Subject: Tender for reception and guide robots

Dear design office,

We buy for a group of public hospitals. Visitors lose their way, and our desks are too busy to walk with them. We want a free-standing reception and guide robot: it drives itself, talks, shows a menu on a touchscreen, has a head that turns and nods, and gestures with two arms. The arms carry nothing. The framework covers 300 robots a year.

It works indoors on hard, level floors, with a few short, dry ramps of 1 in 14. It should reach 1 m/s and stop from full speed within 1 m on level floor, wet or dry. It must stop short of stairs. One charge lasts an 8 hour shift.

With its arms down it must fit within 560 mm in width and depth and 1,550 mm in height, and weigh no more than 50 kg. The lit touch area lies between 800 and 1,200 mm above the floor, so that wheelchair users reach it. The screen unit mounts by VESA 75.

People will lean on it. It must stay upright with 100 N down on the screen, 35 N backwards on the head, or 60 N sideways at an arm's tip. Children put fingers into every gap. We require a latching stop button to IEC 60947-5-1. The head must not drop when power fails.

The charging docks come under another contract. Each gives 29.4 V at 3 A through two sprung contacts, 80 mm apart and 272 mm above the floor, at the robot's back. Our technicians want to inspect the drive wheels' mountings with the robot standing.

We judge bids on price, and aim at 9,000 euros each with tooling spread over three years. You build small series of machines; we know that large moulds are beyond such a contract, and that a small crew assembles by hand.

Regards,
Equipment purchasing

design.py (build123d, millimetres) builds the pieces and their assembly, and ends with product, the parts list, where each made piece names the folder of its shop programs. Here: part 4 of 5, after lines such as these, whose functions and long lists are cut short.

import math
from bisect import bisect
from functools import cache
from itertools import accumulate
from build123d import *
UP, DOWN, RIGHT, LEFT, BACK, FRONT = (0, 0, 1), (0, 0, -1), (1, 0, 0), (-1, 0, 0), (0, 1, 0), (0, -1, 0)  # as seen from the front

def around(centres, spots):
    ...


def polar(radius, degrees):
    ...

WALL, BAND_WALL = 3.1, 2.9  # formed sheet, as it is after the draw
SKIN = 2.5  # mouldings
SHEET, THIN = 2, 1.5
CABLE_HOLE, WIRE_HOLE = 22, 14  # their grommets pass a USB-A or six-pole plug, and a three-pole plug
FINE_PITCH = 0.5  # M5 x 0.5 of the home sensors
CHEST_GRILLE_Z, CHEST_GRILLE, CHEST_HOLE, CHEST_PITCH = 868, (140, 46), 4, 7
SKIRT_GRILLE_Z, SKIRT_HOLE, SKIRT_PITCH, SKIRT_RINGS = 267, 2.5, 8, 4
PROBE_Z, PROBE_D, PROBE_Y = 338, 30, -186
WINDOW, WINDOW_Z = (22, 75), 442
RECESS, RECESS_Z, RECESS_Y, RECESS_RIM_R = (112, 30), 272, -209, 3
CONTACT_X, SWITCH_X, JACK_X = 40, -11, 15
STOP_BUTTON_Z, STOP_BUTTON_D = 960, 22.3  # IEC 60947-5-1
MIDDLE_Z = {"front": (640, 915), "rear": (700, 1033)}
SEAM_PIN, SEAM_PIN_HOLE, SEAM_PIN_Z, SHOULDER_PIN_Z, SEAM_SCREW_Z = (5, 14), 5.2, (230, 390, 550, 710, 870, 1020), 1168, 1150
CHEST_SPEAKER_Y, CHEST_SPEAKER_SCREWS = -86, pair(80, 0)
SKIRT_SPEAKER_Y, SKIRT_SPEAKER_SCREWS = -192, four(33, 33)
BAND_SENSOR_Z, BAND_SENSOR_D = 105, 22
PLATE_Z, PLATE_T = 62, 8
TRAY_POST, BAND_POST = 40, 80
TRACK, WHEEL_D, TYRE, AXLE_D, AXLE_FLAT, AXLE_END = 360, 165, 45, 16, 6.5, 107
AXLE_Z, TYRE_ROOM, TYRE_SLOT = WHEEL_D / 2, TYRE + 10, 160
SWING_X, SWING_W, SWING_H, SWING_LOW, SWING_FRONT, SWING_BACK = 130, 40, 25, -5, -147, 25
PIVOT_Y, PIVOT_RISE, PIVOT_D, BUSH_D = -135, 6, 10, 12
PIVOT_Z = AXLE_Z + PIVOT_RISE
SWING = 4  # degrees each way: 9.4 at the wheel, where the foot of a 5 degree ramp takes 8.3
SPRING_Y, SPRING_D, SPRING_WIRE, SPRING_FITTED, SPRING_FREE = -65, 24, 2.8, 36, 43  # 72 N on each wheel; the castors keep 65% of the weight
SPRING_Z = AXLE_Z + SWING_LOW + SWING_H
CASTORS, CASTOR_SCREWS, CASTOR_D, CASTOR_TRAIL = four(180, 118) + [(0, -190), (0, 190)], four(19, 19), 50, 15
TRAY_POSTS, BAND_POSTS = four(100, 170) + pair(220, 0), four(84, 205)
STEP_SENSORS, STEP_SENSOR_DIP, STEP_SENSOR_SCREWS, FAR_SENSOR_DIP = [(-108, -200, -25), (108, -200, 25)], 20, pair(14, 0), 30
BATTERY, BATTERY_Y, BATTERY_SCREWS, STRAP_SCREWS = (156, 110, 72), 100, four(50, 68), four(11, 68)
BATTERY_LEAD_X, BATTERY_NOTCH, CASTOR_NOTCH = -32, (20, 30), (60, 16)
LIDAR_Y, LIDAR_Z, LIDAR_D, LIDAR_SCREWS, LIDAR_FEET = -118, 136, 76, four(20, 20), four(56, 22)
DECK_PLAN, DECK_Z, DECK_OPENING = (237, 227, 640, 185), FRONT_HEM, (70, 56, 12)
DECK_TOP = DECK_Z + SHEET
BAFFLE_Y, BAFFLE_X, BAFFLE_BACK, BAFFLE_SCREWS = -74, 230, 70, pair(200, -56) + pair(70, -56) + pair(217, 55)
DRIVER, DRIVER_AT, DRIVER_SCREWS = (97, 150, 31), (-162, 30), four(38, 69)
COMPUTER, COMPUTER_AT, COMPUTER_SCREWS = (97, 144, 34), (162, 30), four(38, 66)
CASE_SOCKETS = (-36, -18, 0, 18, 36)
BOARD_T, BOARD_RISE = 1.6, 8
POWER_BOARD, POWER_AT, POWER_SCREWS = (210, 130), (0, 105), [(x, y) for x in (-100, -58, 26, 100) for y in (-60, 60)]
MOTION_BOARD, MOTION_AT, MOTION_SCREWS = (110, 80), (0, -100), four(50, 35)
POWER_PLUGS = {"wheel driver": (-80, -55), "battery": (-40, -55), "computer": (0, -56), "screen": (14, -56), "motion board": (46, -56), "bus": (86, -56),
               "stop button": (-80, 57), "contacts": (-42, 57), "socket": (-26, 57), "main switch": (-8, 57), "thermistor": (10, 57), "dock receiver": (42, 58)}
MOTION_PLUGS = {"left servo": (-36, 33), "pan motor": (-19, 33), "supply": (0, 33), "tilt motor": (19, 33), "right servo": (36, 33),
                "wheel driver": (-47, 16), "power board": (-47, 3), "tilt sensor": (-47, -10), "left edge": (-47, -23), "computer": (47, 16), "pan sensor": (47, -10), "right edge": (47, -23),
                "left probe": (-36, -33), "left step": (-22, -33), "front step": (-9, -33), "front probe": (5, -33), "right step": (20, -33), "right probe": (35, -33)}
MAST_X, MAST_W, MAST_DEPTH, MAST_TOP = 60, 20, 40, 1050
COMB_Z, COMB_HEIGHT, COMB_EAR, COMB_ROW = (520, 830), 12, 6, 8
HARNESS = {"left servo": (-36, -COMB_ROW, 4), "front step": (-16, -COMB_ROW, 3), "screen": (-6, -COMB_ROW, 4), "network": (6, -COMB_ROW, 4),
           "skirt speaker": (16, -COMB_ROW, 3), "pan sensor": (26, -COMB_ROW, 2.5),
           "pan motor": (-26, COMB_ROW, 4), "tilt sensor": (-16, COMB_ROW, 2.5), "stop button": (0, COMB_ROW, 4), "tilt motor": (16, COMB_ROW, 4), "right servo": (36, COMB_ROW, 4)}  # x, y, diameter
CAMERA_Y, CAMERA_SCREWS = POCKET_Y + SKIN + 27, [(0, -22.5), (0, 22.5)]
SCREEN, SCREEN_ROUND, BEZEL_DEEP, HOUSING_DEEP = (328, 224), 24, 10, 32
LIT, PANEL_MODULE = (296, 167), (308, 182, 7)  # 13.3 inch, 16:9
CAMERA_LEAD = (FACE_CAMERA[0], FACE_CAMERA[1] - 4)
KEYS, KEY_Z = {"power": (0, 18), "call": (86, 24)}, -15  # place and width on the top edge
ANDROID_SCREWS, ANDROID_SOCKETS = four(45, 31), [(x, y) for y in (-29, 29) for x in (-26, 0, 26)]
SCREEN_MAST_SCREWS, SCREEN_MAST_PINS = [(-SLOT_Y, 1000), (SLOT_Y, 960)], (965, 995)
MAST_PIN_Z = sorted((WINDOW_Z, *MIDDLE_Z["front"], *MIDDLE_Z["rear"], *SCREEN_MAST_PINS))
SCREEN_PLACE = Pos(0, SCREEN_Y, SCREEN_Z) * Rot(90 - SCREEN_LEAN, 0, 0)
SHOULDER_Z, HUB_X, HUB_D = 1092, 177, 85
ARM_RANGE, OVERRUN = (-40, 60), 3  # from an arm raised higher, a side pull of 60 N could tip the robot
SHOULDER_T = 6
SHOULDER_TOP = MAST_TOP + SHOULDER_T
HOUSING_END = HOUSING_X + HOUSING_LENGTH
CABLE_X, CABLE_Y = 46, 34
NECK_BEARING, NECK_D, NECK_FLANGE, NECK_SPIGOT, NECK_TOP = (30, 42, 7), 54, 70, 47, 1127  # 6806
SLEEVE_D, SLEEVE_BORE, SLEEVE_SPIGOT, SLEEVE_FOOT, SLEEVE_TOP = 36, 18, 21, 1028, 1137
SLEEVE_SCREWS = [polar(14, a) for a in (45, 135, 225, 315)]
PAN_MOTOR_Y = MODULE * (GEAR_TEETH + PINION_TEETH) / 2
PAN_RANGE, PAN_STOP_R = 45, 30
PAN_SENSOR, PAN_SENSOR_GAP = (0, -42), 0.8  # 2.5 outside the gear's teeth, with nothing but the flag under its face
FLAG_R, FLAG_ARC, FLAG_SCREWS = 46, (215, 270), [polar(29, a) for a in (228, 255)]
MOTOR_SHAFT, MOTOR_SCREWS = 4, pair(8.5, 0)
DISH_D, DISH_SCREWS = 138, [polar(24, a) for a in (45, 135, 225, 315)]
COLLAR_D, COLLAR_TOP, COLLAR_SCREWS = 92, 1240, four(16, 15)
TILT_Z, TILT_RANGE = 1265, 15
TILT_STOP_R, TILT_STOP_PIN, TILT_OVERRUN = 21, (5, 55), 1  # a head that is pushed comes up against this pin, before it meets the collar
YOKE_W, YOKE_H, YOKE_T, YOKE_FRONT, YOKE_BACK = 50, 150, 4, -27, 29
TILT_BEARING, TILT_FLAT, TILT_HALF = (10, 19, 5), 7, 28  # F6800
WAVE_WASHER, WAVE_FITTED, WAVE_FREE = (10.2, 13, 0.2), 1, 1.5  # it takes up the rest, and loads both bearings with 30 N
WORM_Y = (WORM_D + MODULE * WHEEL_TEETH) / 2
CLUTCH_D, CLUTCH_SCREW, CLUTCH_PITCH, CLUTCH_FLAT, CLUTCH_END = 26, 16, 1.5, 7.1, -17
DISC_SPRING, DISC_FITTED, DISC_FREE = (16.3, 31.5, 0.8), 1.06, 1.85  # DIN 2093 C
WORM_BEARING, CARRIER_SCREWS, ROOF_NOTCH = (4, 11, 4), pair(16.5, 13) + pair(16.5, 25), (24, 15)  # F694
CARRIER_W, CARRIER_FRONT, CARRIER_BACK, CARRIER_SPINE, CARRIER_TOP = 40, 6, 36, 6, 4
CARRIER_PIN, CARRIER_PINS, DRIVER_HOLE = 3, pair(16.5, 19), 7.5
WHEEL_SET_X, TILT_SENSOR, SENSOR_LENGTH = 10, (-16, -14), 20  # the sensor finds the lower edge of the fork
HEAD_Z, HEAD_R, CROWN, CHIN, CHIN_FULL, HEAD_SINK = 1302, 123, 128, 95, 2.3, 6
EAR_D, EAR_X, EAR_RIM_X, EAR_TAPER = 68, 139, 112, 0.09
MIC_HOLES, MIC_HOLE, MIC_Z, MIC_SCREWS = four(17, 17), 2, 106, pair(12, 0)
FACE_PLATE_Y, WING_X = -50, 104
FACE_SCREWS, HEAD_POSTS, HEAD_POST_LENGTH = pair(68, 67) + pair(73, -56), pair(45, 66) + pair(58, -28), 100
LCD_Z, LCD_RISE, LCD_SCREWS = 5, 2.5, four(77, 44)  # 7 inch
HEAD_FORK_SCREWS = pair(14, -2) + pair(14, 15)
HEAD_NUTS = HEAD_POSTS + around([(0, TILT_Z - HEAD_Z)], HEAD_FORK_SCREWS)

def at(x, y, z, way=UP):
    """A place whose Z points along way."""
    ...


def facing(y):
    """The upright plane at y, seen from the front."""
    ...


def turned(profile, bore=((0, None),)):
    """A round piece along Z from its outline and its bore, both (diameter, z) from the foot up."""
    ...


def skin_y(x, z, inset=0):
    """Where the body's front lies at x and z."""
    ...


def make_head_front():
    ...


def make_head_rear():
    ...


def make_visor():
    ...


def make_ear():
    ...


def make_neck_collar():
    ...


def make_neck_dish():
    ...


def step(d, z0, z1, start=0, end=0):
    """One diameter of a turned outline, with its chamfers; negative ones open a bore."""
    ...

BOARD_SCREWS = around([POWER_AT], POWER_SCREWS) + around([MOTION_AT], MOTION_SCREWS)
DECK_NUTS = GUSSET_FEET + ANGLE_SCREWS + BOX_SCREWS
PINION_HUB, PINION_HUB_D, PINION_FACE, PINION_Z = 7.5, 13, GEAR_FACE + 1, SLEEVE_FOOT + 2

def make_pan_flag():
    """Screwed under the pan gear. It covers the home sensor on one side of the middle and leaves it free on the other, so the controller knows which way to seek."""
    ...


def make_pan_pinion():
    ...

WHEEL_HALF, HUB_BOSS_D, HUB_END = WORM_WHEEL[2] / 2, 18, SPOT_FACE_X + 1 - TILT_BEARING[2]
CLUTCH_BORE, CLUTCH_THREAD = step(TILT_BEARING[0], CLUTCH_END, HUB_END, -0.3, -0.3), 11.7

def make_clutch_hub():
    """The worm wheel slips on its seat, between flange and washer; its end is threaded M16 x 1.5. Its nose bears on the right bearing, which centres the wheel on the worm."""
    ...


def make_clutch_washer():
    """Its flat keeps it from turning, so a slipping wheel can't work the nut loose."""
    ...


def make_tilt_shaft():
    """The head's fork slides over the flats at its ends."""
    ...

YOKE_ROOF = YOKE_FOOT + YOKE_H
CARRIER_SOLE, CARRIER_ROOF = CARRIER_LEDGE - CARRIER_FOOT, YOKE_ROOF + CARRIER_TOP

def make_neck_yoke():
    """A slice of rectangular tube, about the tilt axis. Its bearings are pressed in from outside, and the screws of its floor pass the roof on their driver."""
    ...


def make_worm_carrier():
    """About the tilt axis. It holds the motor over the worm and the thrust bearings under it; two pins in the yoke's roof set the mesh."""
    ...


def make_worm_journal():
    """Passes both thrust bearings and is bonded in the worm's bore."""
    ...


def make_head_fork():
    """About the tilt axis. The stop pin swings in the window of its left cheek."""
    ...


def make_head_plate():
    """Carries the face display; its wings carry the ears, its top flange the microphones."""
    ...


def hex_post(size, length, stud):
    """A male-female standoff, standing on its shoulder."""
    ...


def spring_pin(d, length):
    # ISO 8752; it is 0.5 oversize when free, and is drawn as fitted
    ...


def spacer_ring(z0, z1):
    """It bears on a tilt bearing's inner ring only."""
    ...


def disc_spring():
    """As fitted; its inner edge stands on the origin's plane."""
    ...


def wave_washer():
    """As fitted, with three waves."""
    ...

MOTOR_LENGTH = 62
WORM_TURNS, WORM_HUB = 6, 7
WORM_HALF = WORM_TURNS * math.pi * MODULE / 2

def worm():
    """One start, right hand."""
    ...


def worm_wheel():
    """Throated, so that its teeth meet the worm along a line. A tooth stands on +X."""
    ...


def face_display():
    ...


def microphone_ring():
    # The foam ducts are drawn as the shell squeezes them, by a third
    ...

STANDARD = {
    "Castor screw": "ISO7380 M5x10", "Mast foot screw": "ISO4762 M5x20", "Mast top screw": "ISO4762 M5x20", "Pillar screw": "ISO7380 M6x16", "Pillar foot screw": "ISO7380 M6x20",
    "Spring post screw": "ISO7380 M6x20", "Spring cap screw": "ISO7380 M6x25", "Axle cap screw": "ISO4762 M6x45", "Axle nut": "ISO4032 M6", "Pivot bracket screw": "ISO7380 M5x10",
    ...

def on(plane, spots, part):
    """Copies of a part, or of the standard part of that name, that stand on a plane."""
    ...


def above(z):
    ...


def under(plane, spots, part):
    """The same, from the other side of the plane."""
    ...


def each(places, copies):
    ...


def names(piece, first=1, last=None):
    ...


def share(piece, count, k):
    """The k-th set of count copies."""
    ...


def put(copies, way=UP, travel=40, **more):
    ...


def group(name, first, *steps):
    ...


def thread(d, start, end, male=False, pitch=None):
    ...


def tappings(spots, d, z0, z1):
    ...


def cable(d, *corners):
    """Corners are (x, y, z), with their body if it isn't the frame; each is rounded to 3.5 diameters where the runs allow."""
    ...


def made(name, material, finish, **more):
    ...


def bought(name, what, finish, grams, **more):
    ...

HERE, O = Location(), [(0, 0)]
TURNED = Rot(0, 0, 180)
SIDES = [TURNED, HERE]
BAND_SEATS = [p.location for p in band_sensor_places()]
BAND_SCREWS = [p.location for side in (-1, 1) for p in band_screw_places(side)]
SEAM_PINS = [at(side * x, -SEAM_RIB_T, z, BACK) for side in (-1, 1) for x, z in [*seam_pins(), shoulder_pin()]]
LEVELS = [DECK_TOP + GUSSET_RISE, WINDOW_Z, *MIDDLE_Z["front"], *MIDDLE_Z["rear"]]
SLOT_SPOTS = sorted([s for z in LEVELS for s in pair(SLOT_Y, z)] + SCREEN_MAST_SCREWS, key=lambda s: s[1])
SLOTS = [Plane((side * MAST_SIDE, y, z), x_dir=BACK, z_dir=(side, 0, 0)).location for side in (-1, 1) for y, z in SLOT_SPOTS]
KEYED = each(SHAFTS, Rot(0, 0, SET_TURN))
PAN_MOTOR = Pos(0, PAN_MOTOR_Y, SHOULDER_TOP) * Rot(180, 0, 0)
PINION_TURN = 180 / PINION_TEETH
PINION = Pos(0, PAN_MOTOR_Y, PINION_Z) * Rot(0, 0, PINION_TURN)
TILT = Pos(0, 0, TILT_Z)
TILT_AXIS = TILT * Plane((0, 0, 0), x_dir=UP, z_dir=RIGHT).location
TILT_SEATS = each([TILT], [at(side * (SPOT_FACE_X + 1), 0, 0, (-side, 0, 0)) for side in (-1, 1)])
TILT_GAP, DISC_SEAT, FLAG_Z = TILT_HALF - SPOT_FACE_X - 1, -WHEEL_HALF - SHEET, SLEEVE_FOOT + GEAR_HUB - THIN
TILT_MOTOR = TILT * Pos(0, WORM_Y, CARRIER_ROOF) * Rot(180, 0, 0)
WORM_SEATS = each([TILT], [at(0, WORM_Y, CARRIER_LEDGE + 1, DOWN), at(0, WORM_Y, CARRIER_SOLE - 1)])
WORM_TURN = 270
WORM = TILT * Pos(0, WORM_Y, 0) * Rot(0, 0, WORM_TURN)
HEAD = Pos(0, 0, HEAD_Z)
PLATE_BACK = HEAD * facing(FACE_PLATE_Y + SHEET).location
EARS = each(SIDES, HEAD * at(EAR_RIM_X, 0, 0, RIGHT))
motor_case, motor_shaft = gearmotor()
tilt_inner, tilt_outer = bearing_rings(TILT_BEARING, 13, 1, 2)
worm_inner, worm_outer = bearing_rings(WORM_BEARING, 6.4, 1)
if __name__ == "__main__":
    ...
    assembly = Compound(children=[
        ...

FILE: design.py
        Pos(0, -PAN_STOP_R, SHOULDER_TOP - 16.5) * Rot(0, 0, 90) * spring_pin(4, 16),  # Pan stop pin-1
        Pos(0, 0, FLAG_Z) * make_pan_flag(),  # Pan flag-1
        *under(above(FLAG_Z), FLAG_SCREWS, "Flag screw"),  # Flag screw
        PAN_MOTOR * motor_case,  # Pan motor-1
        PAN_MOTOR * Rot(0, 0, -PINION_TURN) * motor_shaft,  # Pan motor shaft-1
        *on(PAN_MOTOR * Pos(0, 0, SHOULDER_T), MOTOR_SCREWS, "Pan motor screw"),  # Pan motor screw
        PINION * make_pan_pinion(),  # Pan pinion-1
        *on(PINION * at(PINION_HUB_D / 2, 0, PINION_HUB / 2, RIGHT), O, "Pinion set screw"),  # Pinion set screw
        Pos(0, 0, NECK_TOP) * make_neck_dish(),  # Neck dish-1
        *on(above(NECK_TOP + SKIN), DISH_SCREWS, "Dish screw"),  # Dish screw
        Pos(0, 0, SLEEVE_TOP - SKIN) * make_neck_collar(),  # Neck collar-1
        *under(above(SLEEVE_TOP - SKIN), COLLAR_SCREWS, "Collar screw"),  # Collar screw
        TILT * make_neck_yoke(),  # Neck yoke-1
        *on(above(SLEEVE_TOP + YOKE_T), SLEEVE_SCREWS, "Yoke screw"),  # Yoke screw
        TILT_MOTOR * motor_case,  # Tilt motor-1
        TILT_MOTOR * Rot(0, 0, -WORM_TURN) * motor_shaft,  # Tilt motor shaft-1
        *on(TILT_MOTOR * Pos(0, 0, CARRIER_TOP), MOTOR_SCREWS, "Tilt motor screw"),  # Tilt motor screw
        TILT * make_worm_carrier(),  # Worm carrier-1
        *on(above(TILT_Z + CARRIER_ROOF), CARRIER_SCREWS, "Carrier screw"),  # Carrier screw
        *on(above(TILT_Z + YOKE_ROOF - YOKE_T), CARRIER_PINS, spring_pin(CARRIER_PIN, 8)),  # Carrier pin
        *each(WORM_SEATS, worm_inner),  # Worm bearing inner
        *each(WORM_SEATS, worm_outer),  # Worm bearing outer
        WORM_SEATS[0] * turned(step(6, -0.5, 0), step(4.1, -0.5, 0)),  # Worm shim-1
        WORM_SEATS[1] * make_worm_journal(),  # Worm journal-1
        WORM * worm(),  # Worm-1
        *on(WORM * at(MOTOR_SHAFT / 2 + 2.5, 0, WORM_HALF + WORM_HUB / 2, RIGHT), O, "Worm set screw"),  # Worm set screw
        *each(TILT_SEATS, tilt_inner),  # Tilt bearing inner
        *each(TILT_SEATS, tilt_outer),  # Tilt bearing outer
        TILT_SEATS[0] * Pos(0, 0, -WAVE_FITTED) * wave_washer(),  # Wave washer-1
        TILT_SEATS[0] * spacer_ring(-TILT_GAP, -WAVE_FITTED),  # Thin tilt spacer-1
        TILT_SEATS[1] * spacer_ring(-TILT_GAP, 0),  # Tilt spacer-1
        TILT_AXIS * make_tilt_shaft(),  # Tilt shaft-1
        TILT_AXIS * make_clutch_hub(),  # Clutch hub-1
        *on(TILT_AXIS * at(HUB_BOSS_D / 2, 0, WHEEL_SET_X, RIGHT), O, "Wheel set screw"),  # Wheel set screw
        TILT_AXIS * worm_wheel(),  # Worm wheel-1
        TILT_AXIS * Pos(0, 0, DISC_SEAT) * make_clutch_washer(),  # Clutch washer-1
        *each([TILT_AXIS * at(0, 0, DISC_SEAT, DOWN), TILT_AXIS * Pos(0, 0, DISC_SEAT - 2 * DISC_FITTED)], disc_spring()),  # Disc spring
        *under(TILT_AXIS * Pos(0, 0, DISC_SEAT - 2 * DISC_FITTED), O, "Clutch nut"),  # Clutch nut
        TILT * at(-TILT_HALF - SHEET, -TILT_STOP_R, 0, RIGHT) * spring_pin(*TILT_STOP_PIN),  # Tilt stop pin-1

        TILT * make_head_fork(),  # Head fork-1
        *each(SIDES, TILT * at(TILT_HALF + SHEET, 0, 0, RIGHT) * turned(step(12, 0, 1), step(4.3, 0, 1))),  # Tilt washer
        *each(SIDES, on(TILT * at(TILT_HALF + SHEET + 1, 0, 0, RIGHT), O, "Tilt screw")),  # Tilt screw
        HEAD * make_head_plate(),  # Head plate-1
        *on(HEAD * facing(FACE_PLATE_Y).location, HEAD_NUTS, "Head plate nut"),  # Head plate nut
        *under(TILT * facing(FACE_PLATE_Y + 2 * SHEET).location, HEAD_FORK_SCREWS, "Fork screw"),  # Fork screw
        HEAD * Pos(0, 0, LCD_Z) * facing(FACE_PLATE_Y).location * face_display(),  # Face display-1
        *under(PLATE_BACK * Pos(0, LCD_Z), LCD_SCREWS, "Display screw"),  # Display screw
        HEAD * Pos(0, 0, MIC_Z) * microphone_ring(),  # Microphone ring-1
        *under(HEAD * Pos(0, 0, MIC_Z - SHEET), MIC_SCREWS, "Microphone screw"),  # Microphone screw
        *each(EARS, make_ear()),  # Ear
        *each(EARS, under(above(WING_X - EAR_RIM_X), O, "Ear insert")),  # Ear insert
        *each(EARS, under(above(WING_X - EAR_RIM_X - SHEET), O, "Ear screw")),  # Ear screw
        HEAD * make_head_front(),  # Head front-1
        HEAD * make_visor(),  # Visor-1
        *under(PLATE_BACK, FACE_SCREWS, "Face screw"),  # Face screw
        *under(PLATE_BACK, HEAD_POSTS, hex_post(3, HEAD_POST_LENGTH, 4)),  # Head post
        HEAD * TURNED * make_head_rear(),  # Head rear-1
        *under(PLATE_BACK * Pos(0, 0, -HEAD_POST_LENGTH - SKIN), HEAD_POSTS, "Head screw"),  # Head screw
    ])

    WHITE, BLACK, STEEL, ALU, BARE = "#f1f2f2 paint", "#15161a plastic", "mild steel S235", "aluminium 6061-T6", "aluminium"
    HUB_MOTOR, CASTOR = "brushless hub motor 165 mm 24 V 150 W with Hall sensors, 1024-line encoder and 2 N m brake that closes without power", "swivel castor 50 mm, polyurethane, 30 kg"
    SERVO = "bus servo 12 V 2 A RS-485, 300:1 steel spur gears that yield at its 6 N m current limit, 8 mm splined output, magnetic output encoder"
    PAN_UNIT, TILT_UNIT = (f"DC gear motor 25 mm 12 V 4 W {output} with Hall encoder, long shaft 4 x 25" for output in ("30 rpm 0.42 N m", "200 rpm 0.12 N m"))
    pieces = {name: {"bought": what} for name, what in STANDARD.items()}
    pieces["Band screw"]["finish"] = "nickel"
    for name in ("Front shell", "Rear shell", "Front band", "Rear band", "Sensor panel", "Hatch", "Head front", "Head rear", "Neck collar", "Neck dish", "Arm body", "Arm cover"):
        pieces |= made(name, "ABS", WHITE)
    BLOCKS = {"Front shell": ["Front left block", "Front right block", "Front waist block", "Front chest block", "Chest speaker seat", "Skirt speaker seat"],
              "Rear shell": ["Rear left block", "Rear right block", "Rear waist block", "Rear chest block", "Lower hatch rail", "Upper hatch rail"]}
    for name in BLOCKS["Front shell"] + BLOCKS["Rear shell"] + ["Cable comb", "Seam rib", "Shoulder rib"]:
        pieces |= made(name, "ABS", "light grey plastic")
    for name in ("Base plate", "Deck"):
        pieces |= made(name, STEEL, "black paint")
    for name in ("Axle cap", "Pivot bracket", "Battery tray", "Battery strap", "Lidar bracket", "Shell angle", "Mast gusset", "Shell bracket", "Camera bracket", "Screen bracket", "Stop plate", "Head fork", "Pan flag"):
        pieces |= made(name, STEEL, "zinc steel")
    for name in ("Pivot pin", "Spring post", "Shoulder shaft", "Tilt shaft", "Worm journal"):
        pieces |= made(name, "free-cutting steel 11SMnPb30", "blackened steel")
    for name in ("Swing arm", "Spring cap", "Deck pillar", "Shoulder plate", "Shoulder housing", "Bearing spacer", "Arm flange", "Neck housing", "Neck sleeve", "Pan gear", "Worm carrier"):
        pieces |= made(name, ALU, BARE)
    for name in ("Screen plate", "Head plate"):
        pieces |= made(name, "aluminium 5052-H32", BARE)
    for entry in (
            made("Slit baffle", STEEL, WHITE), made("Underside tray", "ABS", BLACK), made("Bezel", "PC-ABS", BLACK), made("Screen housing", "PC-ABS", BLACK), made("Ear", "ABS", "#c9cbcf paint"),
            made("Visor", "acrylic", "#0c0d16 plastic"), made("Camera window", "acrylic", "#0c0d16 plastic"),
            made("Mast upright", "aluminium 6063-T6", BARE), made("Neck yoke", "aluminium 6063-T6", BARE), made("Suspension spring", "spring steel", "blackened steel"),
            made("Pan pinion", "brass C360", "brass"), made("Clutch washer", STEEL, "blackened steel"),
            made("Clutch hub", "free-cutting steel 11SMnPb30", "blackened steel", threads=[thread(CLUTCH_SCREW, (0, 0, CLUTCH_END), (0, 0, CLUTCH_END + CLUTCH_THREAD), True, CLUTCH_PITCH)]),
            made("Charging contact", "brass C360", "nickel"), made("Power board", "FR4", "green"), made("Motion board", "FR4", "green"),
            bought("Hub motor stator", HUB_MOTOR, "steel", 1500), bought("Hub motor wheel", HUB_MOTOR, "black rubber", 1400),
            bought("Castor plate", CASTOR, "zinc steel", 80), bought("Castor fork", CASTOR, "zinc steel", 70), bought("Castor wheel", CASTOR, "dark grey plastic", 55),
            bought("Pivot bush", "flanged bronze bush 10 x 12 x 13", "bronze", 5, material="sintered bronze"),
            bought("Battery", "lithium-ion battery pack 25.9 V 15 Ah with 30 A protection board and thermistor", "#2456b0 plastic", 3000),
            bought("Battery pad", "self-adhesive foam pad 3 mm", "black rubber", 1.5, material="foam"),
            bought("Shoulder stop pin", "spring pin ISO 8752 6 x 22", "blackened steel", 3, material="spring steel"),
            bought("Pan stop pin", "spring pin ISO 8752 4 x 16", "blackened steel", 1, material="spring steel"),
            bought("Tilt stop pin", "spring pin ISO 8752 5 x 55", "blackened steel", 5, material="spring steel"),
            bought("Mast pin", "spring pin ISO 8752 4 x 24", "blackened steel", 1.5, material="spring steel"),
            bought("Carrier pin", "spring pin ISO 8752 3 x 8", "blackened steel", 0.3, material="spring steel"),
            bought("Seam pin", "parallel pin ISO 2338 5 x 14", "steel", 2.1, material="stainless steel 304"),
            bought("Shaft key", "parallel key DIN 6885 A 4 x 4 x 12", "steel", 1.4, material="steel C45"),
            bought("Tilt spacer", "spacer ring 10 x 13 x 2.5", "steel", 1, material="mild steel S235"),
            bought("Thin tilt spacer", "spacer ring 10 x 13 x 1.5", "steel", 0.6, material="mild steel S235"),
            bought("Wave washer", f"wave spring washer 10.2 x 13 x 0.2, free height {WAVE_FREE}, 30 N at {WAVE_FITTED}", "steel", 0.1, material="spring steel"),
            bought("Disc spring", f"disc spring DIN 2093 C 31.5 x 16.3 x 0.8, free height {DISC_FREE}, 690 N at {DISC_FITTED}", "blackened steel", 3.6, material="spring steel"),
            bought("Worm wheel", "throated worm wheel, phosphor bronze, module 1, 30 teeth, right hand, bore 18, matched to the worm", "bronze", 29),
            bought("Far step sensor", "time-of-flight range sensor 4 m, slanted window, 5 V 0.1 W", BLACK, 4),
            bought("Step sensor", "time-of-flight range sensor 2 m, window slanted 20 degrees, 5 V 0.1 W", BLACK, 6),
            bought("Laser scanner", "laser scanner 360 degrees 12 m, 5 V 2 W, USB", BLACK, 190, threads=tappings(LIDAR_SCREWS, 3, 0, 6)),
            bought("Floor edge sensor", "infrared floor-edge sensor 22 mm, window slanted 45 degrees, 5 V 0.1 W in rubber sleeve", "white rubber", 10, material="rubber"),
            bought("Rear probe", "ultrasonic probe 22 mm 5 V 0.1 W in rubber sleeve", "white rubber", 10, material="rubber"),
            bought("Dock receiver", "twin infrared docking receiver 22 mm 5 V 0.1 W in rubber sleeve", "black rubber", 10, material="rubber"),
            bought("Front probe", "ultrasonic probe 5 V 0.1 W in angled rubber sleeve 30 mm, with a bright face", "chrome", 20, material="rubber"),
            *[bought(name, f"hex standoff M{d}x{length} male-female", "brass", grams, material="brass C360",
                     threads=[thread(d, (0, 0, 0), (0, 0, -stud), True), thread(d, (0, 0, length), (0, 0, length - 10))])
              for name, d, length, stud, grams in (("Tray post", 4, TRAY_POST, 6, 14), ("Band post", 4, BAND_POST, 6, 28), ("Head post", 3, HEAD_POST_LENGTH, 4, 21))],
            *[bought(f"{name} grommet", f"push-in rubber grommet for a {hole} mm hole in {plate} mm plate", "black rubber", grams, material="rubber")
              for name, hole, plate, grams in (("Sensor", WIRE_HOLE, SHEET, 0.4), ("Bracket", CABLE_HOLE, SHEET, 0.6), ("Screen", WIRE_HOLE, THIN, 0.3),
                                               ("Shoulder", CABLE_HOLE, SHOULDER_T, 1.1))],
            bought("Deck grommet", "rubber edge grommet for 2 mm plate, cut to length", "black rubber", 2.5, material="rubber"),
            bought("Floor lip", "soft rubber strip 30 x 2 mm, cut to length", "black rubber", 115, material="rubber"),
            bought("Wheel driver", "two-channel hub motor driver 24 V, 15 A in each motor, supply current limited to 21 A, RS-485, with outputs for two brakes, and short-circuit braking on loss of supply", "dark grey paint", 430),
            bought("Navigation computer", "fanless computer 12 V 10 W with inertial sensor", BARE, 520),
            bought("Slot nut", "sliding nut M4 with spring ball for 6 mm slot", "zinc steel", 3.2, material="mild steel S235", threads=tappings(O, 4, -0.6, -5.3)),
            bought("Depth camera", "depth camera 90 x 25 x 25, 5 V 2 W, USB", "dark grey paint", 72, threads=tappings(CAMERA_SCREWS, 3, 0, 6)),
            bought("Chest speaker", "boxed loudspeaker 8 ohm 5 W, oblong", BLACK, 190), bought("Skirt speaker", "boxed loudspeaker 8 ohm 5 W, 70 mm", BLACK, 210),
            bought("Stop button", "latching emergency stop button 22 mm, two normally closed contacts, 24 V 3 A", "#c8201a plastic", 45, threads=[thread(22, (0, 0, 0), (0, 0, -14), True, 1.5)]),
            bought("Stop button nut", "panel nut M22x1.5", BLACK, 3, threads=[thread(22, (0, 0, -WALL - 0.1), (0, 0, -WALL - 5.1), False, 1.5)]),
            {"Main switch": {"bought": "SWITCH rocker"}, "Charging socket": {"bought": "JACK 5.5x2.1"}},
            bought("Touchscreen", "13.3 inch touch display module with light sensor, 12 V 6 W", "#16306e plastic", 720),
            bought("Face camera", "2 megapixel camera module with microphone, 5 V 0.5 W, USB", "dark grey plastic", 4),
            bought("Interaction computer", "Android computer board 12 V 6 W, 8 GB and 64 GB, with heat sink and audio amplifier", "#1d6b3a plastic", 110),
            bought("Power key", "side key switch 5 V", BLACK, 2), bought("Call button", "push button switch 5 V, oval cap", "#1428a8 plastic", 4),
            bought("Face display", "7 inch display module 5 V 2 W, USB", "#10131f plastic", 170, threads=tappings(LCD_SCREWS, 3, 0, 5)),
            bought("Microphone ring", "four-microphone ring with foam ducts, 5 V 0.3 W, USB", "dark grey plastic", 25, threads=tappings(MIC_SCREWS, 3, 0, 5)),
            bought("Shoulder servo", SERVO, "dark grey paint", 125), bought("Servo output", SERVO, "steel", 10),
            *[bought(name, unit, "steel", 95, threads=tappings(MOTOR_SCREWS, 3, 0, -6)) | bought(name + " shaft", unit, "steel", 3.8) for name, unit in (("Pan motor", PAN_UNIT), ("Tilt motor", TILT_UNIT))],
            bought("Worm", "steel worm, module 1, one start, right hand, bore 4", "steel", 17, material="steel C45",
                   threads=[thread(3, (4.6, 0, WORM_HALF + WORM_HUB / 2), (MOTOR_SHAFT / 2, 0, WORM_HALF + WORM_HUB / 2))]),
            bought("Home sensor", "inductive sensor M5x0.5, NPN, range 1.5 mm, 12 V 0.1 W", "steel", 3, threads=[thread(5, (0, 0, 0), (0, 0, SENSOR_LENGTH), True, FINE_PITCH)]),
            bought("Sensor nut", "thin lock nut M5x0.5, 7 across flats", "nickel", 0.5, material="brass C360", threads=[thread(5, (0, 0, 0), (0, 0, 2.5), False, FINE_PITCH)]),
            bought("Worm shim", "shim ring 4 x 6 x 0.5", "steel", 0.06, material="spring steel"),
            bought("Tilt washer", "large washer ISO 7093 M4", "zinc steel", 0.8, material="mild steel S235"),
            {"Shoulder bearing inner": {"bought": "BEARING 6001"}, "Shoulder bearing outer": {"bought": "BEARING 6001"}},
            *[bought(f"{name} bearing {ring}", what, "steel", grams)
              for name, what, masses in (("Neck", "ball bearing 6806-2RS 30 x 42 x 7", (10, 16)), ("Tilt", "flanged ball bearing F6800-ZZ 10 x 19 x 5", (2, 4)),
                                         ("Worm", "flanged ball bearing F694-ZZ 4 x 11 x 4", (0.6, 1.4)))
              for ring, grams in zip(("inner", "outer"), masses)]):
        pieces |= entry

    bodies, joints, stops, springs, drives, joins, order = {"frame": ["Base plate-1"]}, [], [], [], [], [], []

    def hinge(name, parent, child, origin, axis, **more):
        joints.append({"name": name, "type": "hinge", "on": parent, "moves": child, "at": list(origin), "axis": list(axis), **more})

    # Set screws, the clutch nut, and the screws of wheels, suspension, shoulders and neck, go in with thread locker, which is not listed
    def join(kind, copies, *others):
        joins.extend([a, b, kind] for a, b in zip(copies, others * len(copies) if len(others) == 1 else others))

    for k, (x, y) in enumerate(CASTORS, 1):
        bodies[f"castor fork {k}"], bodies[f"castor wheel {k}"] = names("Castor fork", k), names("Castor wheel", k)
        hinge(f"castor swivel {k}", "frame", f"castor fork {k}", (x, y, PLATE_Z - 8), UP)
        hinge(f"castor roll {k}", f"castor fork {k}", f"castor wheel {k}", (x, y + CASTOR_TRAIL, CASTOR_D / 2), RIGHT)

    for k, side, sign in ((1, "left", -1), (2, "right", 1)):
        one = lambda *which: [f"{p}-{k}" for p in which]
        bodies[f"{side} swing arm"] = one("Swing arm", "Axle cap", "Hub motor stator") + share("Axle cap screw", 4, k) + share("Axle nut", 4, k) + share("Pivot bush", 2, k)
        bodies[f"{side} wheel"] = one("Hub motor wheel")
        bodies[f"{side} arm"] = (one("Arm body", "Arm cover", "Arm flange", "Flange set screw", "Shoulder shaft", "Servo output", "Shaft clip", "Shoulder stop pin", "Shaft key")
                                 + share("Shoulder bearing inner", 2, k) + [c for p in ("Flange screw", "Arm insert", "Arm screw") for c in share(p, 4, k)])
        # The lower half of the suspension's range is droop, into a dip in the floor. The stop pins of shoulders, pan and tilt meet a little past the controller's range.
        hinge(f"{side} suspension", "frame", f"{side} swing arm", (sign * SWING_X, PIVOT_Y, PIVOT_Z), RIGHT, range=[-SWING, SWING])
        hinge(f"{side} wheel", f"{side} swing arm", f"{side} wheel", (sign * TRACK / 2, 0, AXLE_Z), RIGHT)
        hinge(f"{side} shoulder", "frame", f"{side} arm", (sign * HOUSING_END, 0, SHOULDER_Z), LEFT, range=list(ARM_RANGE))
        stops += [{"joint": f"{side} suspension", "at": end, "between": one("Swing arm", stop)} for end, stop in ((-SWING, "Spring post"), (SWING, "Spring cap"))]
        springs.append({"copy": f"Suspension spring-{k}", "from": ["frame", [sign * SWING_X, SPRING_Y, SPRING_Z + SPRING_FITTED]], "to": [f"{side} swing arm", [sign * SWING_X, SPRING_Y, SPRING_Z]]})
        drives += [{"joint": f"{side} wheel", "by": one("Hub motor stator", "Hub motor wheel"), "rated": 4, "peak": 12, "speed": 834},
                   {"joint": f"{side} shoulder", "by": one("Shoulder servo", "Servo output"), "rated": 2, "peak": 6, "speed": 60}]
        join("press", share("Pivot bush", 2, k), *one("Swing arm"))
        join("press", share("Shoulder bearing inner", 2, k) + one("Shoulder stop pin"), *one("Shoulder shaft"))
        join("press", share("Arm insert", 4, k), *one("Arm body"))
        join("press", one("Ear insert"), *one("Ear"))
        join("snap", one("Pivot clip", "Shaft clip"), *one("Pivot pin", "Shoulder shaft"))

    bodies["neck"] = (["Neck sleeve-1", "Pan gear-1", "Gear set screw-1", "Pan stop pin-1", "Pan flag-1", "Tilt stop pin-1", "Neck collar-1", "Neck yoke-1", "Tilt motor-1", "Worm carrier-1", "Home sensor-2", "Sensor nut-2"]
                      + [c for p, n in (("Neck bearing inner", 2), ("Collar screw", 4), ("Yoke screw", 4), ("Carrier screw", 4), ("Tilt motor screw", 2), ("Tilt bearing outer", 2),
                                        ("Worm bearing outer", 2), ("Carrier pin", 2), ("Flag screw", 2)) for c in names(p, 1, n)])
    bodies["pan pinion"] = ["Pan pinion-1", "Pan motor shaft-1", "Pinion set screw-1"]
    bodies["worm"] = ["Worm-1", "Tilt motor shaft-1", "Worm set screw-1", "Worm journal-1", "Worm shim-1", *names("Worm bearing inner", 1, 2)]
    bodies["head"] = (["Head front-1", "Head rear-1", "Visor-1", "Head plate-1", "Head fork-1", "Face display-1", "Microphone ring-1", "Tilt shaft-1", "Worm wheel-1", "Wheel set screw-1",
                       "Clutch hub-1", "Clutch washer-1", "Clutch nut-1", "Wave washer-1", "Thin tilt spacer-1", "Tilt spacer-1"]
                      + [c for p in ("Tilt bearing inner", "Disc spring", "Tilt washer", "Tilt screw", "Microphone screw", "Ear", "Ear insert", "Ear screw") for c in names(p, 1, 2)]
                      + [c for p in ("Fork screw", "Display screw", "Face screw", "Head post", "Head screw") for c in names(p, 1, 4)] + names("Head plate nut", 1, len(HEAD_NUTS)))
    hinge("pan", "frame", "neck", (0, 0, NECK_TOP), UP, range=[-PAN_RANGE, PAN_RANGE])
    hinge("tilt", "neck", "head", (0, 0, TILT_Z), RIGHT, range=[-TILT_RANGE, TILT_RANGE])
    hinge("pan pinion", "frame", "pan pinion", (0, PAN_MOTOR_Y, SHOULDER_TOP), UP)
    hinge("worm", "neck", "worm", (0, WORM_Y, TILT_Z + CARRIER_ROOF), UP)
    drives += [{"joint": "pan", "by": ["Pan motor-1", "Pan motor shaft-1"], "rated": 1.1, "peak": 3, "speed": 60},
               {"joint": "tilt", "by": ["Tilt motor-1", "Tilt motor shaft-1"], "rated": 1.5, "peak": 1.8, "speed": 40}]  # the clutch sets the peak

    for shell, blocks in BLOCKS.items():
        join("glue", [f"{b}-1" for b in blocks], f"{shell}-1")
    for rib in ("Seam rib", "Shoulder rib"):
        join("glue", names(rib, 1, 4), *["Front shell-1"] * 2, *["Rear shell-1"] * 2)
    for k in (1, 2):
        join("glue", share("Seam pin", len(SEAM_PINS) // 2, k), *names("Seam rib", k) * len(SEAM_PIN_Z), *names("Shoulder rib", k))
        join("press", names("Seam insert", k), *names("Shoulder rib", k))
        join("press", share("Mast pin", len(MAST_PIN_Z), k), *names("Mast upright", k))
    join("glue", ["Sensor panel-1", "Camera window-1", "Visor-1", "Face camera-1"], "Front shell-1", "Sensor panel-1", "Head front-1", "Bezel-1")
    join("press", names("Front insert", 1, 6), *[f"Front {b} block-1" for b in ("left", "right", "waist", "waist", "chest", "chest")])
    join("press", names("Rail insert", 1, 4), *[f"{r} hatch rail-1" for r in ("Lower", "Lower", "Upper", "Upper")])
    join("press", names("Screen insert", 1, 4), "Screen housing-1")
    join("glue", ["Battery pad-1", "Worm journal-1", "Floor lip-1"], "Battery strap-1", "Worm-1", "Underside tray-1")
    join("press", names("Board standoff", 1, len(BOARD_SCREWS)) + names("Deck nut", 1, len(DECK_NUTS + BAFFLE_SCREWS)) + ["Deck grommet-1"], "Deck-1")
    join("press", names("Step sensor nut", 1, 4) + names("Sensor grommet", 1, 2), "Deck-1")
    join("press", names("Rear shell nut", 1, 6), "Shell angle-4", "Shell angle-3", *[f"Shell bracket-{k}" for k in (3, 3, 4, 4)])
    join("press", names("Head plate nut", 1, len(HEAD_NUTS)), "Head plate-1")
    join("press", names("Computer standoff", 1, 4) + ["Screen grommet-1"], "Screen plate-1")
    IN_BAND = names("Rear probe", 1, 2) + names("Floor edge sensor", 1, 2) + ["Dock receiver-1"]
    join("press", IN_BAND, "Rear band-1")
    join("press", names("Bracket grommet", 1, 2), "Lidar bracket-1", "Camera bracket-1")
    join("press", names("Shoulder grommet", 1, 4), "Shoulder plate-1")
    join("press", ["Front probe-1", "Main switch-1", "Pan stop pin-1", "Tilt stop pin-1"], "Front shell-1", "Hatch-1", "Pan gear-1", "Neck yoke-1")
    join("press", ["Neck bearing inner-2", "Neck bearing outer-1"], "Neck sleeve-1", "Neck housing-1")
    for ring, seat in (("Carrier pin", "Neck yoke-1"), ("Tilt bearing outer", "Neck yoke-1"), ("Worm bearing outer", "Worm carrier-1")):
        join("press", names(ring, 1, 2), seat)

    def rings(name, k):
        return [f"{name} bearing inner-{k}", f"{name} bearing outer-{k}"]

    def on_mast(bracket, way, heights, pinned=None):
        """Slot nuts are pushed down to the pins' holes, and stay there; then come the bracket, its pins and its screws."""
        levels = [[k for k, s in enumerate(SLOT_SPOTS, 1) if s[1] == z] for z in heights]
        left, right = ([k + n for level in levels for k in level] for n in (0, len(SLOT_SPOTS)))
        pins = [put([f"Mast pin-{k + n}"], out, 30) for k, z in enumerate(MAST_PIN_Z, 1) if z in (pinned or heights) for n, out in ((0, LEFT), (len(MAST_PIN_Z), RIGHT))]
        return [put([f"Slot nut-{k}" for k in left + right], UP, MAST_TOP + 10 - min(heights)), put(bracket, way, 110), *pins,
                put([f"Slot screw-{k}" for k in left], LEFT, 15), put([f"Slot screw-{k}" for k in right], RIGHT, 15)]

    order += [{"put": ["Base plate-1"]}, put(names("Spring post", 1, 2)), put(names("Spring post screw", 1, 2), DOWN),
              put(names("Pivot bracket", 1, 2)), put(names("Pivot bracket screw", 1, 4))]
    for k, side, out, inboard in ((1, "left", LEFT, RIGHT), (2, "right", RIGHT, LEFT)):
        order += [group(f"{side} suspension", names("Swing arm", k), put(names("Pivot bush", 2 * k - 1), LEFT, 15), put(names("Pivot bush", 2 * k), RIGHT, 15)),
                  put(f"@{side} suspension", UP, 70), put(names("Pivot pin", k), out, 60), put(names("Pivot clip", k), UP, 15),
                  put([f"Hub motor stator-{k}", f"Hub motor wheel-{k}"], DOWN, 170), put(names("Axle cap", k), DOWN), put(share("Axle cap screw", 4, k), DOWN, 60), put(share("Axle nut", 4, k))]

    order += [
        put(names("Suspension spring", 1, 2)), put(names("Spring cap", 1, 2)), put(names("Spring cap screw", 1, 2)),
        group("strap", "Battery strap", put("Battery pad", DOWN, 80)), put("@strap"), put(names("Strap screw", 1, 4), UP, 80),
        put(names("Mast upright", 1, 2)), put(names("Mast foot screw", 1, 4), DOWN), put(names("Deck pillar", 1, 4)), put(names("Pillar foot screw", 1, 4), DOWN),
        put(names("Tray post", 1, len(TRAY_POSTS)), DOWN), put(names("Band post", 1, 4)),
        group("scanner", "Lidar bracket", put("Bracket grommet", DOWN), put("Laser scanner"), put(names("Lidar screw", 1, 4), DOWN)),
        put("@scanner", DOWN, 180), put(names("Lidar bracket screw", 1, 4), DOWN),
        group("battery", "Battery tray", put("Battery")), put("@battery", DOWN, 140), put(names("Battery screw", 1, 4), DOWN),
        *[put([f"Castor {p}-{k}" for p in ("plate", "fork", "wheel")], DOWN) for k in range(1, len(CASTORS) + 1)], put(names("Castor screw", 1, 4 * len(CASTORS)), DOWN, 70),
        group("deck", "Deck", put(names("Board standoff", 1, len(BOARD_SCREWS)) + names("Deck nut", 1, len(DECK_NUTS)), DOWN),
              put(names("Deck nut", len(DECK_NUTS) + 1, len(DECK_NUTS + BAFFLE_SCREWS)) + ["Deck grommet-1"] + names("Step sensor nut", 1, 4) + names("Sensor grommet", 1, 2)),
              put(["Slit baffle-1", *names("Step sensor", 1, 2)], DOWN), put(names("Baffle screw", 1, len(BAFFLE_SCREWS)) + names("Step sensor screw", 1, 4), DOWN)),
        put("@deck", UP, MAST_TOP), put(names("Pillar screw", 1, 4)),
        *on_mast(names("Mast gusset", 1, 2), UP, LEVELS[:1]), put(names("Gusset screw", 1, 4)),
        *[group(f"angle {k}", names("Shell angle", k), put(names("Rear shell nut", 5 - k), FRONT)) for k in (3, 4)],
        *[group(f"bracket {k}", names("Shell bracket", k), put(share("Rear shell nut", 2, k - 1), FRONT)) for k in (3, 4)],
        put(names("Shell angle", 1, 2)), put("@angle 3"), put("@angle 4"), put(names("Angle screw", 1, 8)), put(["Power board-1", "Motion board-1"]), put(names("Board screw", 1, len(BOARD_SCREWS))),
        put(["Wheel driver-1", "Navigation computer-1"]), put(names("Box screw", 1, 8)),
        group("camera", "Camera bracket", put(names("Bracket grommet", 2), BACK), put("Depth camera", FRONT), put(names("Camera screw", 1, 2), BACK)), *on_mast("@camera", FRONT, [WINDOW_Z]),
        *on_mast(names("Shell bracket", 1), FRONT, MIDDLE_Z["front"][:1]), *on_mast("@bracket 3", BACK, MIDDLE_Z["rear"][:1]),
        *on_mast(names("Shell bracket", 2), FRONT, MIDDLE_Z["front"][1:]), *on_mast("Screen bracket", FRONT, [z for _, z in SCREEN_MAST_SCREWS], SCREEN_MAST_PINS),
        *on_mast("@bracket 4", BACK, MIDDLE_Z["rear"][1:]),
        *[put(names("Slot nut", len(SLOTS) + 2 * k + 1, len(SLOTS) + 2 * k + 2), UP, MAST_TOP + 10 - z) for k, z in enumerate(COMB_Z)],
        put(names("Cable comb", 1, 2), BACK), put(names("Comb screw", 1, 4), BACK)]
    for k, side, out, inboard in ((1, "left", LEFT, RIGHT), (2, "right", RIGHT, LEFT)):
        order += [group(f"{side} shaft", names("Shoulder shaft", k), put(names("Shoulder stop pin", k), DOWN, 25), put(rings("Shoulder", 2 * k), inboard, 60),
                        put(names("Bearing spacer", k), inboard, 60), put(rings("Shoulder", 2 * k - 1), inboard), put(names("Shaft clip", k), UP, 15)),
                  group(f"{side} shoulder", names("Shoulder housing", k), put(f"@{side} shaft", out, 60), put(names("Stop plate", k), out), put(share("Stop plate screw", 4, k), out),
                        put([f"Shoulder servo-{k}", f"Servo output-{k}"], inboard), put(share("Servo screw", 4, k), inboard, 45))]
    SCREEN_OUT = tuple(Plane(SCREEN_PLACE).z_dir)
    SCREEN_IN = tuple(-v for v in SCREEN_OUT)
    order += [
        group("sleeve", "Neck sleeve", put(rings("Neck", 2), DOWN, 110)),
        group("neck bearing", "Neck housing", put(rings("Neck", 1), DOWN), put("@sleeve", UP, 110)),
        group("pan gear", "Pan gear", put("Pan stop pin"), put("Pan flag", DOWN), put(names("Flag screw", 1, 2), DOWN)),
        group("shoulder plate", "Shoulder plate", put(names("Shoulder grommet", 1, 4)), put("@neck bearing"), put(names("Neck screw", 1, 4), UP, 80), put("@pan gear", DOWN), put("Gear set screw", RIGHT, 15),
              put("Home sensor"), put("Sensor nut"), put(["Pan motor-1", "Pan motor shaft-1"]), put(names("Pan motor screw", 1, 2), DOWN), put("Pan pinion", DOWN),
              put("Pinion set screw", (*polar(1, PINION_TURN), 0), 15), put("@left shoulder"), put("@right shoulder"), put(names("Housing screw", 1, 6), DOWN)),
        put("@shoulder plate"), put(names("Mast top screw", 1, 4), UP, 70), put("Neck dish"), put(names("Dish screw", 1, 4)),
        group("yoke", "Neck yoke", put(rings("Tilt", 1), LEFT, 15), put(rings("Tilt", 2), RIGHT, 15), put("Neck collar", DOWN, 110), put(names("Collar screw", 1, 4), DOWN)),
        put("@yoke"), put(names("Yoke screw", 1, 4), UP, 165),
        # The clutch's nut is set on the bench, to the torque at which the wheel slips
        group("clutch", "Clutch hub", *[put([copy], LEFT, 25) for copy in ("Worm wheel-1", "Clutch washer-1", *names("Disc spring", 1, 2), "Clutch nut-1")]),
        {"put": ["@clutch"], "path": [[-1.5, 0, 0], [0, -50, 0]]}, put("Tilt shaft", RIGHT, 65), put("Wheel set screw", UP, 30), put(names("Home sensor", 2), RIGHT),
        put("Wave washer", LEFT, 15), put("Thin tilt spacer", LEFT, 15), put("Tilt spacer", RIGHT, 15),
        {"put": ["Sensor nut-2"], "path": [[-14.2, 0, 0], [0, -30, 0]]},
        group("worm drive", "Worm carrier", {"put": rings("Worm", 1), "path": [[0, 0, 8], [0, -30, 0]]}, put(rings("Worm", 2), DOWN), put("Worm shim", FRONT), put("Worm", FRONT),
              put("Worm journal", DOWN), put(["Tilt motor-1", "Tilt motor shaft-1"]), {"put": names("Tilt motor screw", 1, 2), "path": [[0, 0, -8.5], [0, -30, 0]]}, put("Worm set screw", FRONT, 15)),
        put("@worm drive", BACK), put(names("Carrier pin", 1, 2), UP, 80), put(names("Carrier screw", 1, 4), UP, 80),
        group("panel", "Sensor panel", put("Camera window", FRONT, 70)),
        group("front", "Front shell", put([f"{b}-1" for b in BLOCKS["Front shell"]], BACK, 250), put("@panel", BACK, 200), put(names("Front insert", 1, 6), BACK),
              put(names("Seam rib", 1, 2) + names("Shoulder rib", 1, 2), BACK), put(names("Seam pin", 1, len(SEAM_PINS)) + names("Seam insert", 1, 2), BACK),
              put(["Chest speaker-1", "Skirt speaker-1"], BACK), put(names("Speaker screw", 1, 6), BACK), put("Front probe", FRONT)),
        put("@front", FRONT, 260), put(names("Front shell screw", 1, 6), BACK, 240),
        # The computer's six leads are plugged on before its housing closes, and hang out of the plinth with the step sensor's
        group("screen housing", "Screen housing", put(names("Screen insert", 1, 4), SCREEN_IN), put(["Power key-1", "Call button-1", "Far step sensor-1"], SCREEN_OUT)),
        group("screen plate", "Screen plate", put(names("Computer standoff", 1, 4), SCREEN_OUT), put(["Screen grommet-1", "Interaction computer-1"], SCREEN_IN), put(names("Computer screw", 1, 4), SCREEN_IN)),
        group("screen", "Bezel", put(["Touchscreen-1", "Face camera-1"], SCREEN_IN), put("@screen plate", SCREEN_IN), put("@screen housing", SCREEN_IN), put(names("Screen screw", 1, 4), SCREEN_IN)),
        put("@screen", SCREEN_OUT, 80), put(names("Screen mount screw", 1, 4), SCREEN_IN, 20),
        group("head frame", "Head plate", put(names("Head plate nut", 1, len(HEAD_NUTS)), FRONT), put("Head fork", BACK), put(names("Fork screw", 1, 4), BACK, 70), put("Face display", FRONT), put(names("Display screw", 1, 4), BACK),
              put("Microphone ring"), put(names("Microphone screw", 1, 2), DOWN)),
        put("@head frame", FRONT, 80), put("Tilt stop pin", LEFT, 60),
        # The harness is laid and plugged now, with back and head open; the neck's leads go up the sleeve by their small plugs. The battery is plugged last, through the hatch.
        group("rear", "Rear shell", put([f"{b}-1" for b in BLOCKS["Rear shell"]], FRONT, 250), put(names("Seam rib", 3, 4) + names("Shoulder rib", 3, 4), FRONT),
              put(names("Rail insert", 1, 4), BACK), put("Stop button", BACK, 60), put("Stop button nut", FRONT, 60)),
        put("@rear", BACK, 260), put(names("Rear shell screw", 1, 6), BACK, 50), put(names("Seam screw", 1, 2), BACK, 80),
        group("hatch", "Hatch", put(names("Charging contact", 1, 2) + ["Main switch-1", "Charging socket-1"], BACK), put(names("Contact washer", 1, 2), FRONT),
              put(names("Contact nut", 1, 2) + ["Socket nut-1"], FRONT)),
        put("@hatch", BACK, 100), put(names("Hatch screw", 1, 4), BACK),
        *[step for k, out, inboard in ((1, LEFT, RIGHT), (2, RIGHT, LEFT)) for step in (
            put(names("Tilt washer", k), out, 15), put(names("Tilt screw", k), out, 20), group(f"ear {k}", names("Ear", k), put(names("Ear insert", k), inboard)),
            put(f"@ear {k}", out), put(names("Ear screw", k), inboard, 20))],
        group("face", "Head front", put("Visor", FRONT, 70)), put("@face", FRONT, 130), put(names("Face screw", 1, 4), BACK),
        put(names("Head post", 1, 4), BACK), put("Head rear", BACK, 130), put(names("Head screw", 1, 4), BACK, 60)]
    for k, side, out, inboard in ((1, "left", LEFT, RIGHT), (2, "right", RIGHT, LEFT)):
        way = tuple(Plane(KEYED[k - 1]).x_dir)
        order += [group(f"{side} arm", names("Arm body", k), put(share("Arm insert", 4, k), out), put(names("Arm flange", k), out), put(share("Flange screw", 4, k), out),
                        put(names("Arm cover", k), out), put(share("Arm screw", 4, k), inboard, 50)),
                  put(names("Shaft key", k), tuple(-v for v in way), 15), put(f"@{side} arm", out), put(names("Flange set screw", k), way, 45)]
    # The band goes on last, so it comes off first; the leads of its rear half are plugged as it closes
    order += [group("tray", "Underside tray", put("Floor lip", DOWN)), put("@tray", DOWN, 60), put(names("Tray screw", 1, len(TRAY_POSTS)), DOWN),
              group("rear band", "Rear band", *[put([copy], tuple(Plane(seat).z_dir), 25) for copy, seat in zip(IN_BAND, BAND_SEATS)]),
              put("Front band", FRONT, 260), put("@rear band", BACK, 260),
              *[put(names("Band screw", k), tuple(Plane(seat).z_dir), 15) for k, seat in enumerate(BAND_SCREWS, 1)]]

    # Rails. Currents from the battery are those of an empty pack, 22 V.
    #   Battery, 25.9 V (22 to 29.4), 27 A with every load at its peak.
    #   Drive rail, battery voltage, 24.6 A: fuse F1 (25 A), then relays K1 and K2 (30 A each) in series. The wheel driver draws 21 A with both wheels at 12 N m and 1.2 m/s,
    #   and is limited to that, with the coils of the wheels' brakes; the two motor converters draw 3.6 A, behind F5 (5 A). K1 closes first; relay K4 then charges the rail through F6 (0.4 A) and a resistor, K2 bridges that, and K4 opens.
    #   One contact of the stop button opens K1's coil, the other those of K2 and K4, so either cuts the rail by itself. The wheel driver then shorts the windings, and the wheels' brakes close.
    #   The power board's controller reads both contacts and the voltage behind each relay. After a stop it waits for a reset on the screen, and it refuses one if a relay has welded.
    #   12 V servo rail, 5 A, converter U2 of the power board: shoulder servos, 4 A. 12 V neck rail, 5 A, converter U3: neck motors, 2 A.
    #   Logic rail, battery voltage, 2.3 A: fuse F4 (7.5 A) and relay K3, which the main switch closes. It stays on through a stop.
    #   12 V computer rail, 5 A, converter U1: 3.7 A. Navigation computer with scanner and depth camera 15 W; interaction computer with both displays, face camera,
    #   microphones and loudspeakers 27 W; the boards' controllers, encoders and sensors 2 W, through a 5 V converter on each board.
    #   Charging, 29.4 V 3 A, from the socket or the dock's contacts, through a diode each and F2 (5 A). The controller reads both inlets and the pack's voltage and thermistor;
    #   a charger in the socket holds K1 open. The dock receiver steers the robot back on to the dock, and it stops when the contacts are live.
    # Drivers and inputs. A cable holds all the cores of its unit; the plugs and lugs at its ends are not drawn
    #   Hub motors with Hall sensors and encoders: wheel driver. Shoulder servos: their own drivers, on the RS-485 bus with the wheel driver, both boards and the navigation computer.
    #   Pan and tilt motors: a DRV8871 each on the motion board, which also reads their encoders, the home sensors, the probes, and the step and floor-edge sensors.
    #   Loudspeakers, keys, touchscreen and face camera: interaction computer. Stop button, main switch, socket, contacts, thermistor and dock receiver: power board.
    def plug(board, name, rise):
        """The way down into a board's socket."""
        (x, y), = around([{"power": POWER_AT, "motion": MOTION_AT}[board]], [{"power": POWER_PLUGS, "motion": MOTION_PLUGS}[board][name]])
        return [(x, y, rise), (x, y, DECK_TOP + BOARD_RISE + BOARD_T)]

    def socket(origin, size, k, rise):
        """The way down into the k-th socket of a case on the deck."""
        x, y = origin[0] + CASE_SOCKETS[k], origin[1] + 22 - size[1] / 2
        return [(x, y, rise), (x, y, DECK_TOP + size[2])]

    def riser(x, y, z0, z1):
        return [(x, y, z0), (x, y, z1)]

    def down_mast(name):
        """Through both combs."""
        return riser(*HARNESS[name][:2], 945, 340)

    def from_band(seat, *depths):
        return [tuple((seat * Pos(0, 0, -depth)).position) for depth in depths]

    def in_screen(*corners):
        return [tuple((SCREEN_PLACE * Pos(*c)).position) for c in corners]

    def from_screen(k, u, v):
        """From the k-th socket of the interaction computer, out through the plinth at u, v."""
        x, y = ANDROID_SOCKETS[k]
        return in_screen((x, y, -26.5), (x, y, -47), (u, v, -68), (u, v, -112))

    def to_computer(k, x, y, rise):
        return [(x, y, rise), *socket(COMPUTER_AT, COMPUTER, k, rise)]

    def down_neck(x, y):
        return [(x, y, SLEEVE_TOP + 35, "neck"), (x, y, SLEEVE_TOP, "neck"), (x, y, SLEEVE_FOOT - 10)]

    cables = [
        cable(7, (BATTERY_LEAD_X + 4, BATTERY_Y - BATTERY[1] / 2, 115), *riser(-24, 8, 115, 250), *plug("power", "battery", 250)),
        cable(2.5, (BATTERY_LEAD_X - 5, BATTERY_Y - BATTERY[1] / 2, 100), (BATTERY_LEAD_X - 5, 24, 100), *riser(-12, 6, 100, 236), *plug("power", "thermistor", 236)),
        cable(7, *plug("power", "wheel driver", 255)[::-1], *socket(DRIVER_AT, DRIVER, 4, 255)),
        cable(5, *plug("power", "motion board", 228)[::-1], *plug("motion", "supply", 228)),
        cable(3, *plug("power", "bus", 236)[::-1], (86, -40, 236), *plug("motion", "power board", 236)),
        cable(4, *plug("power", "computer", 250)[::-1], *socket(COMPUTER_AT, COMPUTER, 4, 250)),
        cable(4, *from_screen(0, -6, -8), *down_mast("screen"), *plug("power", "screen", 275)),
        cable(4, (0, -skin_y(0, STOP_BUTTON_Z) - 46, STOP_BUTTON_Z), *riser(*HARNESS["stop button"][:2], STOP_BUTTON_Z, 290), *plug("power", "stop button", 290)),
        cable(3, (-SWITCH_X, -RECESS_Y - 17, RECESS_Z), *plug("power", "main switch", RECESS_Z)),
        cable(3, (-JACK_X, -RECESS_Y - 13, RECESS_Z), *plug("power", "socket", RECESS_Z)),
        *[cable(3, (x, -RECESS_Y - 16, RECESS_Z), (x, 176, RECESS_Z), (x, 166, 245), *plug("power", "contacts", 230)) for x in (-CONTACT_X, CONTACT_X)],
        *[cable(6, (s * AXLE_END, 0, AXLE_Z, f"{side} swing arm"), (s * 84, 0, AXLE_Z), (s * 84, -48, 100), (s * 28, -48, 112), *riser(s * 28, -20, 145, 215),
                (s * 10 - 20, -44, rise), *socket(DRIVER_AT, DRIVER, k, rise)) for s, side, k, rise in ((-1, "left", 2, 262), (1, "right", 1, 272))],
        cable(3, *socket(DRIVER_AT, DRIVER, 3, 232)[::-1], *plug("motion", "wheel driver", 232)),
        cable(3, *socket(COMPUTER_AT, COMPUTER, 0, 232)[::-1], *plug("motion", "computer", 232)),
        cable(4, (0, LIDAR_Y, LIDAR_Z), (0, LIDAR_Y, 110), *riser(0, -10, 110, 215), *to_computer(1, 30, -36, 248)),
        cable(4, (0, CAMERA_Y, WINDOW_Z), (0, -56, WINDOW_Z), *to_computer(2, 0, -56, 290)),
        cable(4, *from_screen(2, 6, -8), *down_mast("network"), *to_computer(3, 40, -40, 310)),
        *[cable(3, *riser(x, y, DECK_Z, 214), *plug("motion", f"{side} step", 214)) for (x, y, _), side in zip(STEP_SENSORS, ("left", "right"))],
        cable(3, *in_screen((0, 6.3 - SCREEN[1] / 2, KEY_Z), (0, -92, KEY_Z - 2), (-13, -72, -23), (-13, -43, -23), (-13, -43, -48), (-13, 0, -68), (-13, 0, -112)),
              *down_mast("front step"), *plug("motion", "front step", 285)),
        *[cable(3, *from_band(seat, 20, 40), (s * 88, 140, 88), (s * 88, 32, 88), (s * 8, 32, 88), *riser(s * 8, 19, 110, 245), *plug("motion", f"{side} edge", 245))
          for seat, s, side in zip(BAND_SEATS[2:], (-1, 1), ("left", "right"))],
        cable(3, *from_band(BAND_SEATS[4], 20, 45), (26, 176, 143), *riser(24, 18, 143, 240), *plug("power", "dock receiver", 240)),
        *[cable(3, *from_band(seat, 20, 40), (s * 96, 30, BAND_SENSOR_Z), (s * 30, 30, BAND_SENSOR_Z), *riser(s * 29, -6, 130, 255),
                *plug("motion", f"{side} probe", 255)) for seat, s, side in zip(BAND_SEATS, (-1, 1), ("left", "right"))],
        cable(3, (0, PROBE_Y + 22, PROBE_Z), (0, -145, PROBE_Z), *plug("motion", "front probe", 300)),
        *[cable(4, (s * 84, s * 19, SHOULDER_Z - 14), (s * 84, s * 40, SHOULDER_Z - 14), *riser(s * CABLE_X, s * CABLE_Y, SHOULDER_Z - 14, 1000),
                *down_mast(f"{side} servo"), *plug("motion", f"{side} servo", 270)) for s, side in ((-1, "left"), (1, "right"))],
        cable(4, (-11, PAN_MOTOR_Y, SHOULDER_TOP + MOTOR_LENGTH - 5), *riser(-CABLE_X, CABLE_Y, SHOULDER_TOP + MOTOR_LENGTH - 5, 1000), *down_mast("pan motor"), *plug("motion", "pan motor", 270)),
        cable(2.5, *riser(*PAN_SENSOR, FLAG_Z + THIN + PAN_SENSOR_GAP + SENSOR_LENGTH, 1090), *riser(CABLE_X, -CABLE_Y, 1090, 1000), *down_mast("pan sensor"), *plug("motion", "pan sensor", 270)),
        cable(4, *[(0, y, TILT_Z + z, "neck") for y, z in ((WORM_Y, CARRIER_ROOF + MOTOR_LENGTH), (WORM_Y, 106), (52, 106), (46, -5), (36, -32))], *down_neck(0, 4.5), (0, 4.5, 1000),
              *down_mast("tilt motor"), *plug("motion", "tilt motor", 270)),
        cable(2.5, *[(x, TILT_SENSOR[0], TILT_Z + TILT_SENSOR[1], "neck") for x in (TILT_HALF - 1 - SENSOR_LENGTH, -13)], *down_neck(-4.5, 0), (-4.5, 0, 1000),
              *down_mast("tilt sensor"), *plug("motion", "tilt sensor", 270)),
        cable(3.5, *[(-10, y, z, "head") for y, z in ((FACE_PLATE_Y - LCD_RISE, HEAD_Z + 20), (-38, HEAD_Z + 20), (-38, TILT_Z - 15))], *down_neck(0, -4.5), (0, -4.5, 975), *from_screen(3, -6, 8)[::-1]),
        cable(3.5, *[(x, y, HEAD_Z + z, "head") for x, y, z in ((25, 0, MIC_Z), (25, 0, 80), (10, -38, 40), (10, -38, -52))], *down_neck(4.5, 0), (4.5, 0, 975), *from_screen(5, 6, 8)[::-1]),
        cable(3, (0, CHEST_SPEAKER_Y + 26, CHEST_GRILLE_Z), *riser(0, -40, CHEST_GRILLE_Z, 965), *from_screen(1, 0, -13)[::-1]),
        cable(3, (20, SKIRT_SPEAKER_Y + 30, SKIRT_GRILLE_Z), (20, -145, SKIRT_GRILLE_Z), *down_mast("skirt speaker")[::-1], *from_screen(4, 0, 0)[::-1]),
        cable(1, *in_screen((0, -60, -SKIN - PANEL_MODULE[2]), (0, -60, -22), (0, -34, -22))),
        cable(1.5, *in_screen((*CAMERA_LEAD, -SKIN - 5), (*CAMERA_LEAD, -22), (-26, 50, -22), (-26, 34, -22))),
        *[cable(1, *in_screen((x + u, SCREEN[1] / 2 - 6.3, KEY_Z), (x + u, 90, KEY_Z), (end + u, 50, -22), (end + u, 34, -22)))
          for (x, _), end in zip(KEYS.values(), (0, 26)) for u in (-2.5, 2.5)]]
